We want a hair claw clip for the summer range, the kind you pinch open and let close over a twist of hair. The theme is daisies: a pink flower on a cream stem with leaves, and it should look right from either side of the head. The flower needs to be at least 35 mm across or nobody will spot it from a distance. It's a fashion item for gift shops and chemists, about 100,000 a year, and I need it to leave the factory for under €0.80.

It goes on our standard card, so closed it can't be more than 110 mm long, 75 mm deep from front to back and 55 mm wide. Keep it under 35 g so it doesn't drag. It has to open to a clear mouth of at least 25 mm at the teeth, and opening it all the way shouldn't take more than 10 N of pinch, because a lot of the buyers are kids. Some people will squeeze as hard as they can, so it must take 50 N on the handles at full opening without harm. Once it's in, it should hold an ordinary twist through a normal day. It'll live in damp bathrooms, and nothing on it may snag or cut hair.

The maker is a small accessories moulder. Their tools open one way, with plain side pins at most, so nothing clever in the moulds. Assembly is by hand at a bench with simple fixtures.

**Design reasoning**

**What the brief comes down to**

The claw has three jobs that pull against each other: a 25 mm mouth, a grip that lasts all day, and a pinch of no more than 10 N. The load cases are the spring alone when closed, the spring at full opening, and a 50 N squeeze against the end of travel. Below, z runs up the hinge pin from the foot of the stem, and the teeth lie in front of the pin.

**1. Flowers in front of the hinge, leaves as handles**

The flowers could be the finger pads behind the hinge. But the toothed side needs about 45 mm in front of the pin, and a 35 mm flower behind it makes 80 mm, over the 75 mm limit. So each jaw carries its flower on the outside, at the top of the toothed side, and a leaf flares out behind the hinge as the handle. The claw is 100 mm long, 64 mm deep and 48 mm wide.

**2. A steel coil closes it, not bent plastic**

A moulded spring strip would save two parts. Over 70° (1.22 rad), a strip 2 mm thick and 30 mm long strains by 2 × 1.22 / (2 × 30) = 4%, about twice what ABS takes before it yields, and it would creep while closed. A torsion spring on a pin avoids both.

**3. How far it opens**

The teeth stand 36 to 42.5 mm from the pin. Closed, the least favourable left tip is 7.8 mm past the centre plane. After its jaw turns 35°, it is 36 sin 35° − 7.8 cos 35° = 14 mm clear. The nearest right tip clears by 16 mm, so the mouth is about 30 mm. At 60° in all it would be under 24 mm, which fails. I choose 70°.

**4. The coil is sized between grip and pinch**

- Wire 1.1 mm, mean diameter 5.5 mm, 9.17 turns.
- Rate: 207,000 × 1.1⁴ / (10.8 × 5.5 × 9.17) = 557 N mm a turn, or 1.55 a degree.
- Wound 50° when closed, it gives 77 N mm; on the stop, at 120°, 186 N mm.
- Wire stress on the stop: 32 × 186 / (π × 1.1³) = 1,420 MPa, or 1,670 with the curvature factor, against about 2,150 MPa strength. That is 78%, or 81% at the 195 N mm allowed below, right at the 80% or so that a stress-relieved coil takes without setting, and fatigue isn't worked out. Both have to be settled before release; more turns, in a wider space between the lugs, would lower the stress.

With 1.2 mm wire in the same outside diameter, only 8.17 turns fit between the lugs. The stress with curvature reaches about 2,100 MPa and the pinch about 13 N, so it loses on both counts.

The coil is left-handed, with its lower leg on the right jaw, so opening winds it tighter. Its bore shrinks from 4.4 to 4.3 mm, still far wider than the 2 mm pin. It is 11.4 mm long in a 12 mm space. The gap between turns is 0.02 mm, thinner than a hair. The outer end of each 13 mm leg lies in a 1.2 mm groove in its handle, which keeps the coil square.

**5. Handles that keep the finger out, and a stop beneath it**

A finger near the hinge has too little lever. The handle is therefore cupped: from 12 to 17 mm behind the pin it lies only about 17° off the centre plane, while nearer the hinge it slopes at over 50°. A fan of veins 0.22 mm deep adds grip.

Two ribs behind each handle meet their opposites at 70°. At 50 N the ribs carry (50 × 23.4 − 186) / 15 = 66 N between them. With the spring leg's push of about 14 N, that leaves 66 + 14 − 50 = 30 N on the hinge. About 1.9 × 0.8 mm of flat is left on each rib after rounding, which gives roughly 20 MPa.

**6. Nine teeth that pass each other**

The left jaw has five teeth and the right four, alternating, so the hair is bent into a wave and friction adds to the spring. The pitch is 6.5 mm on the flower pad and 9.2 mm below. Teeth taper from 4.4 to 3.5 mm wide, which leaves about 2.5 and 5 mm between neighbours. The two left pad teeth touch the right pad and set the closed position; the other tips stop short. A short spike behind the right pad tooth, a fin on each jaw below the hinge and a small wedge by each upper lug complete the outline.

**7. Four nested lugs on one pin**

The left jaw's lugs sit inside the right jaw's with 0.2 mm of play each way, so the teeth stay in their gaps. Lugs are 2.2 mm thick with 2.2 mm holes for the 2 mm pin. Only the pin's 2.23 mm neck grips, in the top lug; the 0.03 mm interference stretches the hole by 1.4%. Nothing is riveted against the plastic, so the hinge stays free.

The lugs stack to 12 + 4 × 2.2 + 2 × 0.2 = 21.2 mm. A pin with its full width right through them would leave its 0.9 mm point bare below, where it can catch hair. So the pin is 20.8 mm long under its head: its point ends 0.4 mm inside the bottom lug and stays there on a long pin. That lug still holds 0.9 mm of the pin's full width. Even if it took the whole 30 N on the hinge, the pressure would be 30 / (2 × 0.9) = 17 MPa, less than on the ribs.

**8. ABS, and the flower as its own part**

Acetate milled from sheet looks good, but from tooth tip to handle edge a jaw spans about 34 mm, and 200,000 jaws a year would need polishing by hand. That doesn't fit €0.80. Die-cast zinc in this shape would weigh about 160 g. Moulded ABS brings the whole claw to 28 g.

Two colours in one moulding need a tool this maker can't run, so the pink daisy is separate. It is 43 mm across with 16 petals and is cemented over a 4 mm peg on the jaw's pad. One daisy fits both jaws, so there are three mouldings to tool.

**Making the pieces**

- **Jaws:** injection moulded in cream ABS, the tool opening along the teeth, with two side pins for the lug holes. Stem and leaves are rounded away from one curved parting surface; lugs and ribs have 0.6° of draft. Tumbling takes the seam off the edges.
- **Daisy:** injection moulded in pink ABS, parted through the petal edges, without slides. The hub is cored from the back against sink.
- **Spring:** spring steel, formed in one run, then brass-plated and baked.
- **Pin:** C10C steel, cold-headed, neck knurled, tumbled and brass-plated.
- **Bought:** cement and the card.

**Assembly**

1. Lay the right jaw in a fixture.
2. Wind the spring in a jig, which holds it until the pin is in, and set it between the lugs, lower leg in its groove.
3. Bring the left jaw in from the side, its lugs inside and its groove on the upper leg.
4. Push the pin down through lugs and coil, and press its neck home with the lugs supported.
5. Cement a daisy on each pad and let it cure.
6. Work the claw a few times and card it.

**Check against the brief**

- **Closed size 110 × 75 × 55 mm:** met, 100 × 64 × 48.
- **Under 35 g:** met, 28 g.
- **Flower 35 mm or more:** met, 43 mm.
- **Mouth 25 mm:** met, about 30 mm on the stop.
- **Pinch up to 10 N:** met in the cup of the handle. At 12.5 mm behind the pin it is 77 / 12.5 = 6 N to start and 186 / 23.4 = 8 N on the stop; with the finger only 9 mm behind the pin, 9.4 N. Coils commonly vary by 10%, so the spring's drawing must cap its torque on the stop at 195 N mm.
- **50 N squeeze:** to be tested; the rib pressure is about half of ABS's yield.
- **Holds a twist all day:** to be tested. The teeth press with 77 / 40 = 1.9 N closed and 3.1 N on a twist that holds the jaws 30° open. That is modest, and thick, heavy hair may slip. A stronger coil breaks the pinch limit or takes a set, so if an ordinary twist slips, the teeth must change, or the lugs must move apart for a coil with more turns, wound further when closed.
- **Damp, no snagging:** to be tested. The metal is plated, the teeth, leaves and pads have rounded edges, and the pin's point ends 0.4 mm inside the bottom lug. But thin brass doesn't stop steel rusting at pores and worn spots: if the test shows rust, the pin and spring need a tougher finish or stainless steel, with the coil resized to suit.
- **€0.80:** not costed; piece prices and bench time have to be added up before tooling. Moulded ABS, one daisy for both sides and a hinge without rivets serve it.

Trade-offs I accept: the coil is loose on its pin and relies on its legs to seat it, the two jaws need separate cavities, and there is a 20 mm step without teeth between the pad and the front leaf.

design.py (build123d, millimetres) builds the pieces and their assembly, and ends with product, the parts list, where each made piece names the folder of its shop programs. Its other words: bodies: what moves as one, the first standing still; joins: how the copies of a body hold; joints: a tree, each at 0 in the pose drawn; stops: copies that meet at the end of a range; springs: their two ends; order: each copy with the way it comes from, and how far; show: about six seconds of the product at work; stands: false if it is held, hung or bolted down; yearly: how many are made in a year; spec: the ratings, loads, sizes and flows of such a product.

FILE: design.py
"""Flower-stem hair claw: two moulded jaws with a daisy each, on a headed pin with a torsion spring."""
from bisect import bisect
from functools import cache
from math import acos, cos, hypot, pi, radians, sin, sqrt, tan, tanh

from build123d import *

# The hinge pin lies on the z axis, the teeth toward -y, the handles toward +y. Both jaws are drawn on the +x side.

# Middle surface of a jaw: y, x. The handle is cupped, so that a fingertip stays on its outer part
SECTION = [(-52, 11.8), (-30, 11.7), (-15, 11.2), (-7, 9.5), (-1.5, 8.3), (2, 10), (5.5, 14.5), (9, 19.4), (12, 21.6), (17, 23.1), (26, 25.5)]
SWAY = [(-12, 2.5), (1, 0.2), (8, -0.8), (16, -1.1), (27, 0.1), (44, 0.5), (60, 0.1), (110, 0)]  # z, added to x
SWAY_FADE = (-6, -16)  # y over which the sway sets in

# Stem and leaves: z, front y, back y, thickness
STEM = [(0, -45.5, -38, 4.9), (3, -44.5, -37.5, 4.4), (7, -44, -37, 3.8), (17, -43, -35.5, 4), (25, -40, -29.5, 4), (32, -31.5, -16, 4),
        (39, -18.5, -5.5, 4), (48, -12, -3, 4), (58, -13.5, -4, 4.1), (65, -17.5, -7, 4.1), (70, -21.5, -11, 3.5), (75, -24, -16, 2.3), (79, -25, -20, 2)]
FRONT_LEAF = [(24, -39, -34, 2.6), (29, -42.5, -27, 2.9), (36, -45.5, -24, 3.2), (45, -46.5, -28, 3.2), (54, -46, -35.5, 3.2), (60, -45.5, -40, 3)]
HANDLE = [(22, 1.5, 5.5, 2.7), (27, -2.5, 5.3, 2.7), (33, -7, 5.4, 2.7), (37.5, -9.5, 7.4, 2.7), (42, -9, 10.7, 2.7), (47, -8, 15.8, 2.7),
          (52, -6.5, 17.3, 2.7), (57, -1, 15.2, 2.7), (61, 2.7, 10.6, 2.7), (64, 5, 8.3, 2.7)]
VEIN_R, VEIN_DEPTH = 0.6, 0.22
VEIN_FADE = 0.85  # share of its reach at which a vein starts to run out
HANDLE_MIDRIB, LEAF_MIDRIB = (26, 57), (31, 57.5)  # z from and to
# Fans of veins: start and reach toward the front (-1) or back (1) edge, count, z of the first and last at the midrib, and at their ends
HANDLE_VEINS = [(0.08, 0.95, 11, (41.5, 57.5), (37, 58.5)), (-0.09, -0.5, 5, (36, 48), (33, 45))]
LEAF_VEINS = [(-0.18, -1.1, 11, (32, 52), (33.5, 56)), (0.16, 1, 8, (35, 52), (38.5, 55.5))]

# Flower pad
PAD_X, PAD_Y, PAD_Z, PAD_H, PAD_T, PAD_EDGE = 10.8, -29, 80.5, 25.5, 3, 1.2
PAD_L = 31  # an oval that carries its teeth far from the pin
PAD_LEAN, PAD_TOE, PAD_BLEND = 2, 2, 8  # degrees that its top leans out and its front in; width of its blend into the middle surface
PEG_D, PEG_H, PEG_DRAFT = 4, 1.5, 5  # locates the daisy

# Teeth from the top, left and right in turn: y, and how far the tip stays from the other jaw's middle surface
PAD_TEETH_Z, PAD_PITCH, PAD_TEETH = 88, 6.5, [(-38.5, PAD_T / 2), (-41, 1.9), (-39.5, PAD_T / 2)]  # two tips are the closed stop
LOW_TEETH_Z, LOW_PITCH, LOW_TEETH = 54.4, 9.2, [(-42.5, 2), (-42.5, 2.3), (-42, 2.2), (-36, 4), (-39.5, 2.8), (-40.5, 2.4)]
TOOTH_ROOT, TOOTH_TIP, TOOTH_FLARE, FLARE_L = (4.4, 3.9), (3.5, 2.9), (0.6, 0.2), 4.5  # width and thickness
SPIKE_Y, SPIKE_Z, SPIKE_TIP_X, SPIKE_ROOT, SPIKE_TIP = -18, 79.6, 3.8, (3.2, 3.1), (1.6, 1.5)

# Hinge
HINGE_Z, LUG_SPAN, LUG_T, LUG_PLAY = 43.5, 12, 2.2, 0.2
LUG_R, LUG_FLANK, DRAFT, PLATE_EDGE = 3.2, 2, 0.6, 0.4
INNER_LUG = (LUG_SPAN + LUG_T) / 2
OUTER_LUG = INNER_LUG + LUG_T + LUG_PLAY
GUSSET, GUSSET_Y, GUSSET_T = [(4.8, 52.4), (9, 45), (9, 52.6)], -2.8, 1.8  # x, z
OPENING = 70  # degrees until the stop ribs meet
# Two rounded stop ribs behind each handle take the pinch: heights, radii of the stop face, y of the foot, thickness, corners
STOP_Z, STOP_R, STOP_FOOT_Y, STOP_T, STOP_CORNER = (51, 55), (13, 17), (5, 14.5), 1.4, 1.5
FIN_Y, FIN_ROOT_Z, FIN_TIP_X, FIN_TIP_Z, FIN_ROOT, FIN_TIP = 2, 29, 3.8, 27.3, (10, 2.8), (3.4, 2.2)  # root and tip: width, thickness

PIN_D, HEAD_D, HEAD_H, HEAD_EDGE, POINT_D, POINT_L = 2, 3.6, 0.9, 0.5, 0.8, 0.9
BORE, NECK_L, NECK_CONE = 2.2, 1.9, 0.3  # the hole in the lugs, and the neck
NECK_D = BORE + 0.03  # halfway up the knurl, whose crests sink into the plastic without splitting the lug
GRIP = 2 * OUTER_LUG + LUG_T
PIN_L = GRIP - 0.4  # the point ends inside the bottom lug, away from the hair

# Spring: left-handed, so that opening winds it tighter; 77 N mm closed, 186 N mm on the stop
WIRE, COIL_R, COIL_PITCH, FULL_TURNS = 1.1, 2.75, 1.12, 9
LEG_L, LEG_ANGLE, PRELOAD = 13, 30, 50
GROOVE_PLAY, GROOVE_PAST, GROOVE_H = 0.05, 1, 3  # each leg lies sunk in a groove of its handle
TURNS = FULL_TURNS + 2 * LEG_ANGLE / 360
COIL_H, COIL_ARCS = TURNS * COIL_PITCH, 4 * FULL_TURNS
SPRING_AT = Vector(0, COIL_R - (WIRE + PIN_D) / 2 - GROOVE_PLAY, HINGE_Z)  # its legs push the coil back against the pin

# Daisy, about its own z axis, with the back of its hub at z = 0
DAISY_Y, DAISY_Z, DAISY_D, PETALS, HUB_D, HUB_H, HUB_TAPER = -25, 78.5, 43, 16, 20, 0.9, 0.1
DISH = [(0, 1.9), (6, 1.9), (10, 2.2), (15, 3.3), (19, 4.4), (21.5, 5.2), (45, 12)]  # radius, height of the middle surface
PETAL = [(5, -1.2, 1.2, 1.8), (10, -2.4, 2.4, 2.1), (15, -3.5, 3.5, 2.5), (18, -4, 4, 2.6), (DAISY_D / 2, -2.8, 2.8, 2)]  # radius, edges, thickness
PETAL_BULGE, WEB_R, WEB_CROWN = 0.2, 17.5, 14  # a petal's face is fuller than its back, and a crowned web joins the backs
EYE_D, EYE_RIM, EYE_H, WELL_D, BOSS_D, WELL_DEPTH, CEMENT = 14, 3.4, 4.8, 11, 6.8, 1.6, 0.3  # the flower's centre and its coring

TEETH = [(y, top - k * pitch, short) for top, pitch, row in ((PAD_TEETH_Z, PAD_PITCH, PAD_TEETH), (LOW_TEETH_Z, LOW_PITCH, LOW_TEETH))
         for k, (y, short) in enumerate(row)]


def pad_x(y, z):
    return PAD_X + tan(radians(PAD_TOE)) * (y - PAD_Y) + tan(radians(PAD_LEAN)) * (z - PAD_Z)


def pad_plane(side=1, y=PAD_Y, z=PAD_Z):
    """The middle plane of the right (1) or left (-1) flower pad about a place on it, its normal outward."""
    toe, lean = tan(radians(PAD_TOE)), tan(radians(PAD_LEAN))
    return Plane((side * pad_x(y, z), y, z), x_dir=(side * toe, 1, 0), z_dir=(side, -toe, -lean))


def daisy_seat(side=1):
    return pad_plane(side, DAISY_Y, DAISY_Z).offset(PAD_T / 2)


def leg_line(side=1):
    """The spring's right (1) or left (-1) leg, from the coil to its tip, about the coil's centre."""
    a = radians(LEG_ANGLE)
    start = Vector(side * COIL_R * sin(a), -COIL_R * cos(a), -side * COIL_H / 2)
    return Edge.make_line(start, start + Vector(side * cos(a), sin(a)) * LEG_L)


def smooth(rows, t):
    """The other columns of rows, on a smooth curve, where the first column is t."""
    i = min(max(bisect([r[0] for r in rows], t), 1), len(rows) - 1)
    o, a, b, c = rows[max(i - 2, 0)], rows[i - 1], rows[i], rows[min(i + 1, len(rows) - 1)]
    h = b[0] - a[0]
    u = (t - a[0]) / h
    return [a[k] + (b[k] - a[k]) * ease(u, 0, 1)
            + h * u * (1 - u) * ((1 - u) * (b[k] - o[k]) / (b[0] - o[0]) - u * (c[k] - a[k]) / (c[0] - a[0])) for k in range(1, len(a))]


def ease(t, start, end):
    """Rises smoothly from 0 at start to 1 at end."""
    u = min(max((t - start) / (end - start), 0), 1)
    return u * u * (3 - 2 * u)


def rounding(angle, slimness):
    """Rises from 0 to 1 as the round end of a body does that is slimness times as long as thick."""
    return tanh(sqrt(slimness) * sin(angle)) / tanh(sqrt(slimness))


def on_jaw(y, z, height=0):
    """A point at a height over the jaw's middle surface, which is also the parting of its mould."""
    x = smooth(SECTION, y)[0] + smooth(SWAY, z)[0] * ease(y, *SWAY_FADE)
    off_pad = hypot(max(abs(y - PAD_Y) - (PAD_L - PAD_H) / 2, 0), z - PAD_Z) - PAD_H / 2
    x += (pad_x(y, z) - x) * ease(off_pad, PAD_BLEND, 0)
    return Vector(x + height * hypot(1, smooth(SECTION, y + 0.5)[0] - smooth(SECTION, y - 0.5)[0]), y, z)


def on_dish(y, x, height=0):
    """The same for the daisy."""
    return Vector(x, y, smooth(DISH, hypot(x, y))[0] + height + PETAL_BULGE * height ** 2)


def blade(rows, surface=on_jaw, sections=28, points=32):
    """A stem, leaf or petal with round edges and ends, lofted through its rows on a curved surface."""
    start, length, rings = rows[0][0], rows[-1][0] - rows[0][0], []
    for i in range(sections):
        along = pi * (i + 0.3) / (sections - 0.4)
        z = start + length * (1 - cos(along)) / 2
        front, back, thick = smooth(rows, z)
        wide, high = (size / 2 * rounding(along, length / size) for size in (back - front, thick))
        ring = [surface((front + back) / 2 + wide * cos(a), z, high * rounding(a, wide / high))
                for a in (2 * pi * (k / points - 0.25) for k in range(points))]
        rings.append(Wire([Edge.make_spline(ring, periodic=True, parameters=list(range(points + 1)))]))
    return Solid.make_loft(rings)


def vein(rows, start, end, lift):
    """A rod that follows a leaf's outer face, lift above it, between two places (across it from -1 to 1, z)."""
    spots = []
    for k in range(9):
        across, z = start[0] + (end[0] - start[0]) * k / 8, start[1] + (end[1] - start[1]) * k / 8
        front, back, thick = smooth(rows, z)
        face = thick / 2 * rounding(acos(min(abs(across), VEIN_FADE * abs(end[0]))), (back - front) / thick)
        spots.append(on_jaw((front + back) / 2 + across * (back - front) / 2, z, face + lift))
    path = Edge.make_spline(spots)
    ways = [(path @ (k / 8), path % (k / 8)) for k in range(9)]
    return Solid.make_loft([Wire.make_circle(VEIN_R, Plane(at, x_dir=way.cross(Vector(lift, 0, 0)).cross(way), z_dir=way)) for at, way in ways])


def leaf(rows, midrib, fans):
    """A blade with a raised midrib and fans of sunk veins."""
    with BuildPart() as part:
        add(blade(rows))
        for start, reach, count, (z0, z1), (z2, z3) in fans:
            add([vein(rows, (start, z0 + (z1 - z0) * k / (count - 1)), (reach, z2 + (z3 - z2) * k / (count - 1)), VEIN_R - VEIN_DEPTH)
                 for k in range(count)], mode=Mode.SUBTRACT)
        add(vein(rows, (0, midrib[0]), (0, midrib[1]), VEIN_DEPTH - VEIN_R))
    return part.part


def finger(root, tip, root_size, tip_size, flare=(0, 0), sections=20):
    """A tooth, spike or fin of oval section that tapers along x from a flared root to a round tip."""
    length, ovals = root.X - tip.X, []
    for i in range(sections):
        along = pi / 2 * (1 - i / (sections - 0.6))
        u = cos(along)
        radii = [(a + (b - a) * u) / 2 * rounding(along, 1.5 * length / b) + f * ease(u * length, FLARE_L, 0) for a, b, f in zip(root_size, tip_size, flare)]
        ovals.append(Wire.make_ellipse(*radii, Plane(root + (tip - root) * u, x_dir=(0, 0, 1), z_dir=(-1, 0, 0))))
    return Solid.make_loft(ovals)


def rims(plate):
    """The edges of a plate's two broad faces."""
    return [edge for face in plate.faces().sort_by(SortBy.AREA)[-2:] for edge in face.edges()]


def drafted(outline, thick):
    """A round-edged plate about z = 0 that is thick at the hinge pin and grows toward +x by its draft."""
    with BuildPart() as plate:
        extrude(outline, thick, both=True)
        split(bisect_by=Plane(Pos(Z=thick / 2) * Rot(Y=-DRAFT)), keep=Keep.BOTTOM)
        split(bisect_by=Plane(Pos(Z=-thick / 2) * Rot(Y=DRAFT)), keep=Keep.TOP)
        fillet(rims(plate), PLATE_EDGE)
    return plate.part


def hinge_lug():
    with BuildSketch() as outline:
        with BuildLine():
            nose = CenterArc((0, 0), LUG_R, 90 + LUG_FLANK, 180 - 2 * LUG_FLANK)
            flank = LUG_R + on_jaw(LUG_R, HINGE_Z).X * tan(radians(LUG_FLANK))
            Polyline(nose @ 0, *[(on_jaw(y, HINGE_Z).X, y) for y in (flank, flank / 3, -flank)], nose @ 1)
        make_face()
    return drafted(outline.sketch, LUG_T)


def stop_rib():
    """Its face lies on a radius from the pin, so that it meets the other jaw's rib flat."""
    a = radians(OPENING / 2)
    foot = (STOP_FOOT_Y[0], sum(STOP_FOOT_Y) / 2, STOP_FOOT_Y[1])
    with BuildSketch() as outline:
        Polygon(*[(on_jaw(y, STOP_Z[0]).X, y) for y in foot], *[(r * sin(a), r * cos(a)) for r in STOP_R[::-1]], align=None)
        fillet(outline.vertices().sort_by(Axis.X)[:2], STOP_CORNER)
    return drafted(outline.sketch, STOP_T)


@cache
def jaw_body():
    """What both jaws share: pad, stem, veined leaves, fin, gusset and stop ribs."""
    rib = stop_rib()
    with BuildPart() as body:
        with BuildSketch(pad_plane()):
            SlotOverall(PAD_L, PAD_H)
        extrude(amount=PAD_T / 2, both=True)
        fillet(rims(body), PAD_EDGE)
        with BuildSketch(daisy_seat()):
            Circle(PEG_D / 2)
        extrude(amount=PEG_H, taper=PEG_DRAFT)
        add(blade(STEM))
        add(leaf(FRONT_LEAF, LEAF_MIDRIB, LEAF_VEINS))
        add(leaf(HANDLE, HANDLE_MIDRIB, HANDLE_VEINS))
        add(finger(on_jaw(FIN_Y, FIN_ROOT_Z), Vector(FIN_TIP_X, FIN_Y, FIN_TIP_Z), FIN_ROOT, FIN_TIP))
        with BuildSketch(Plane.XZ.offset(-GUSSET_Y)):
            Polygon(*GUSSET, align=None)
        extrude(amount=GUSSET_T)
        with Locations([(0, 0, z) for z in STOP_Z]):
            add(rib)
    return body.part


def jaw(side, teeth, lug_offset):
    """The shared body with the teeth, lugs and spring groove of the right (1) or left (-1) jaw."""
    leg, lug = leg_line(), hinge_lug()
    with BuildPart() as part:
        add(jaw_body())
        for y, z, short in teeth:
            root = on_jaw(y, z)
            add(finger(root, Vector(short - root.X, y, z), TOOTH_ROOT, TOOTH_TIP, TOOTH_FLARE))
        with Locations((0, 0, HINGE_Z + lug_offset), (0, 0, HINGE_Z - lug_offset)):
            add(lug)
            Cylinder(BORE / 2, 2 * LUG_T, mode=Mode.SUBTRACT)
        with BuildSketch(Plane(SPRING_AT + leg @ 0 + Vector(0, 0, COIL_H * (side < 0)), x_dir=(0, 0, 1), z_dir=leg % 0)):
            with Locations((0, WIRE / 2 - GROOVE_H / 2)):
                SlotOverall(GROOVE_H, WIRE + 2 * GROOVE_PLAY, rotation=90)
        extrude(amount=LEG_L + GROOVE_PAST, mode=Mode.SUBTRACT)
    return part.part


def make_left_jaw():
    return mirror(jaw(-1, TEETH[0::2], INNER_LUG), Plane.YZ)


def make_right_jaw():
    with BuildPart() as right:
        add(jaw(1, TEETH[1::2], OUTER_LUG))
        add(finger(on_jaw(SPIKE_Y, SPIKE_Z), Vector(SPIKE_TIP_X, SPIKE_Y, SPIKE_Z), SPIKE_ROOT, SPIKE_TIP))
    return right.part


def make_daisy():
    with BuildPart() as daisy:
        with BuildSketch(Plane.XZ):
            with BuildLine():
                hub, rim = on_dish(0, HUB_D / 2).Z, on_dish(0, WEB_R).Z
                back = RadiusArc((WEB_R, rim), (HUB_D / 2, HUB_H), WEB_CROWN)
                eye = TangentArc((0, EYE_H), (EYE_D / 2, EYE_RIM), tangent=(1, 0))
                Polyline(back @ 1, (HUB_D / 2 - HUB_TAPER, 0), (0, 0), eye @ 0)
                Polyline(eye @ 1, (EYE_D / 2 + HUB_TAPER, hub), (HUB_D / 2, hub), back @ 0)
            make_face()
        revolve(axis=Axis.Z)
        with PolarLocations(0, PETALS):
            add(blade(PETAL, on_dish, 14, 16))
        with BuildSketch():
            Circle(WELL_D / 2)
            Circle(BOSS_D / 2, mode=Mode.SUBTRACT)
        extrude(amount=WELL_DEPTH, taper=PEG_DRAFT, mode=Mode.SUBTRACT)
        with BuildSketch():
            Circle((PEG_D + CEMENT) / 2)
        extrude(amount=PEG_H + CEMENT, taper=PEG_DRAFT, mode=Mode.SUBTRACT)
    return daisy.part


def make_pin():
    """The head bears on z = 0; the point finds the holes and the coil."""
    with BuildPart() as pin:
        with BuildSketch(Plane.XZ):
            Polygon((0, -PIN_L), (POINT_D / 2, -PIN_L), (PIN_D / 2, POINT_L - PIN_L), (PIN_D / 2, -NECK_L - NECK_CONE), (NECK_D / 2, -NECK_L),
                    (NECK_D / 2, 0), (HEAD_D / 2, 0), (HEAD_D / 2, HEAD_H), (0, HEAD_H), align=None)
        revolve(axis=Axis.Z)
        fillet(pin.edges().sort_by(Axis.Z)[-1], HEAD_EDGE)
    return pin.part


def make_spring():
    lower, upper = leg_line(1), leg_line(-1)
    coil = Pos(Z=(lower @ 0).Z) * Rot(Z=LEG_ANGLE - 90) * Edge.make_helix(COIL_PITCH, COIL_H, COIL_R, lefthand=True)
    with BuildPart() as spring:
        with BuildSketch(Plane(coil @ 0, z_dir=coil % 0)):
            Circle(WIRE / 2)
        sweep(path=Wire([coil.trim(k / COIL_ARCS, (k + 1) / COIL_ARCS) for k in range(COIL_ARCS)]), is_frenet=True, clean=False)
        for end, leg in zip(spring.faces().filter_by(GeomType.PLANE).sort_by(Axis.Z), (lower, upper)):
            extrude(end, LEG_L, dir=leg % 0, clean=False)
    return spring.part


if __name__ == "__main__":
    daisy = make_daisy()
    assembly = Compound(children=[
        make_left_jaw(),  # Left jaw-1
        make_right_jaw(),  # Right jaw-1
        daisy_seat(-1).location * Rot(Z=180 / PETALS) * daisy,  # Daisy-1
        daisy_seat(1).location * daisy,  # Daisy-2
        Pos(SPRING_AT) * make_spring(),  # Spring-1
        Pos(Z=HINGE_Z + GRIP / 2) * make_pin(),  # Pin-1
    ])

product = {
    "name": "Flower-stem hair claw",
    "yearly": 100000,
    "pieces": {
        "Left jaw": {"folder": "left_jaw", "material": "ABS", "finish": "#e8ddcc plastic"},
        "Right jaw": {"folder": "right_jaw", "material": "ABS", "finish": "#e8ddcc plastic"},
        "Daisy": {"folder": "daisy", "material": "ABS", "finish": "#f58cb4 plastic"},
        "Spring": {"folder": "spring", "material": "spring steel", "finish": "brass"},  # music wire, stress-relieved after coiling
        "Pin": {"folder": "pin", "material": "cold-heading steel C10C", "finish": "brass"},
    },
    "bodies": {"right": ["Right jaw-1", "Daisy-2", "Pin-1", "Spring-1"], "left": ["Left jaw-1", "Daisy-1"]},  # in the hand both jaws swing
    "joins": [["Pin-1", "Right jaw-1", "press"], ["Daisy-1", "Left jaw-1", "glue"], ["Daisy-2", "Right jaw-1", "glue"]],
    "joints": [{"name": "open", "type": "hinge", "on": "right", "moves": "left", "at": [0, 0, HINGE_Z], "axis": [0, 0, -1], "range": [0, OPENING]}],
    "stops": [{"joint": "open", "at": at, "between": ["Left jaw-1", "Right jaw-1"]} for at in (0, OPENING)],
    "springs": [{"copy": "Spring-1", "from": ["right", SPRING_AT + leg_line(1) @ 1], "to": ["left", SPRING_AT + leg_line(-1) @ 1]}],
    "order": [
        {"put": ["Right jaw-1"]},
        {"put": ["Spring-1"], "from": [-1, 0, 0], "travel": 40},  # a jig holds it wound up until the pin is in
        {"put": ["Left jaw-1"], "from": [-1, 0, 0], "travel": 40},
        {"put": ["Pin-1"], "from": [0, 0, 1], "travel": 50},
        {"put": ["Daisy-1"], "from": pad_plane(-1).z_dir, "travel": 20},
        {"put": ["Daisy-2"], "from": pad_plane(1).z_dir, "travel": 20},
    ],
    "show": [{"move": {"open": OPENING}, "seconds": 1.8}, {"move": {"open": 0}, "seconds": 1.2}] * 2,
    "stands": False,  # held in the hand or worn in the hair
    "spec": {"size": [48, 64, 100], "grams": 28,
             "loads": [{"on": "Left jaw-1", "newtons": 50, "way": [1, 0.4, 0], "at": [-23, 12.5, 51]}]},  # a hand's full pinch on the handle
}
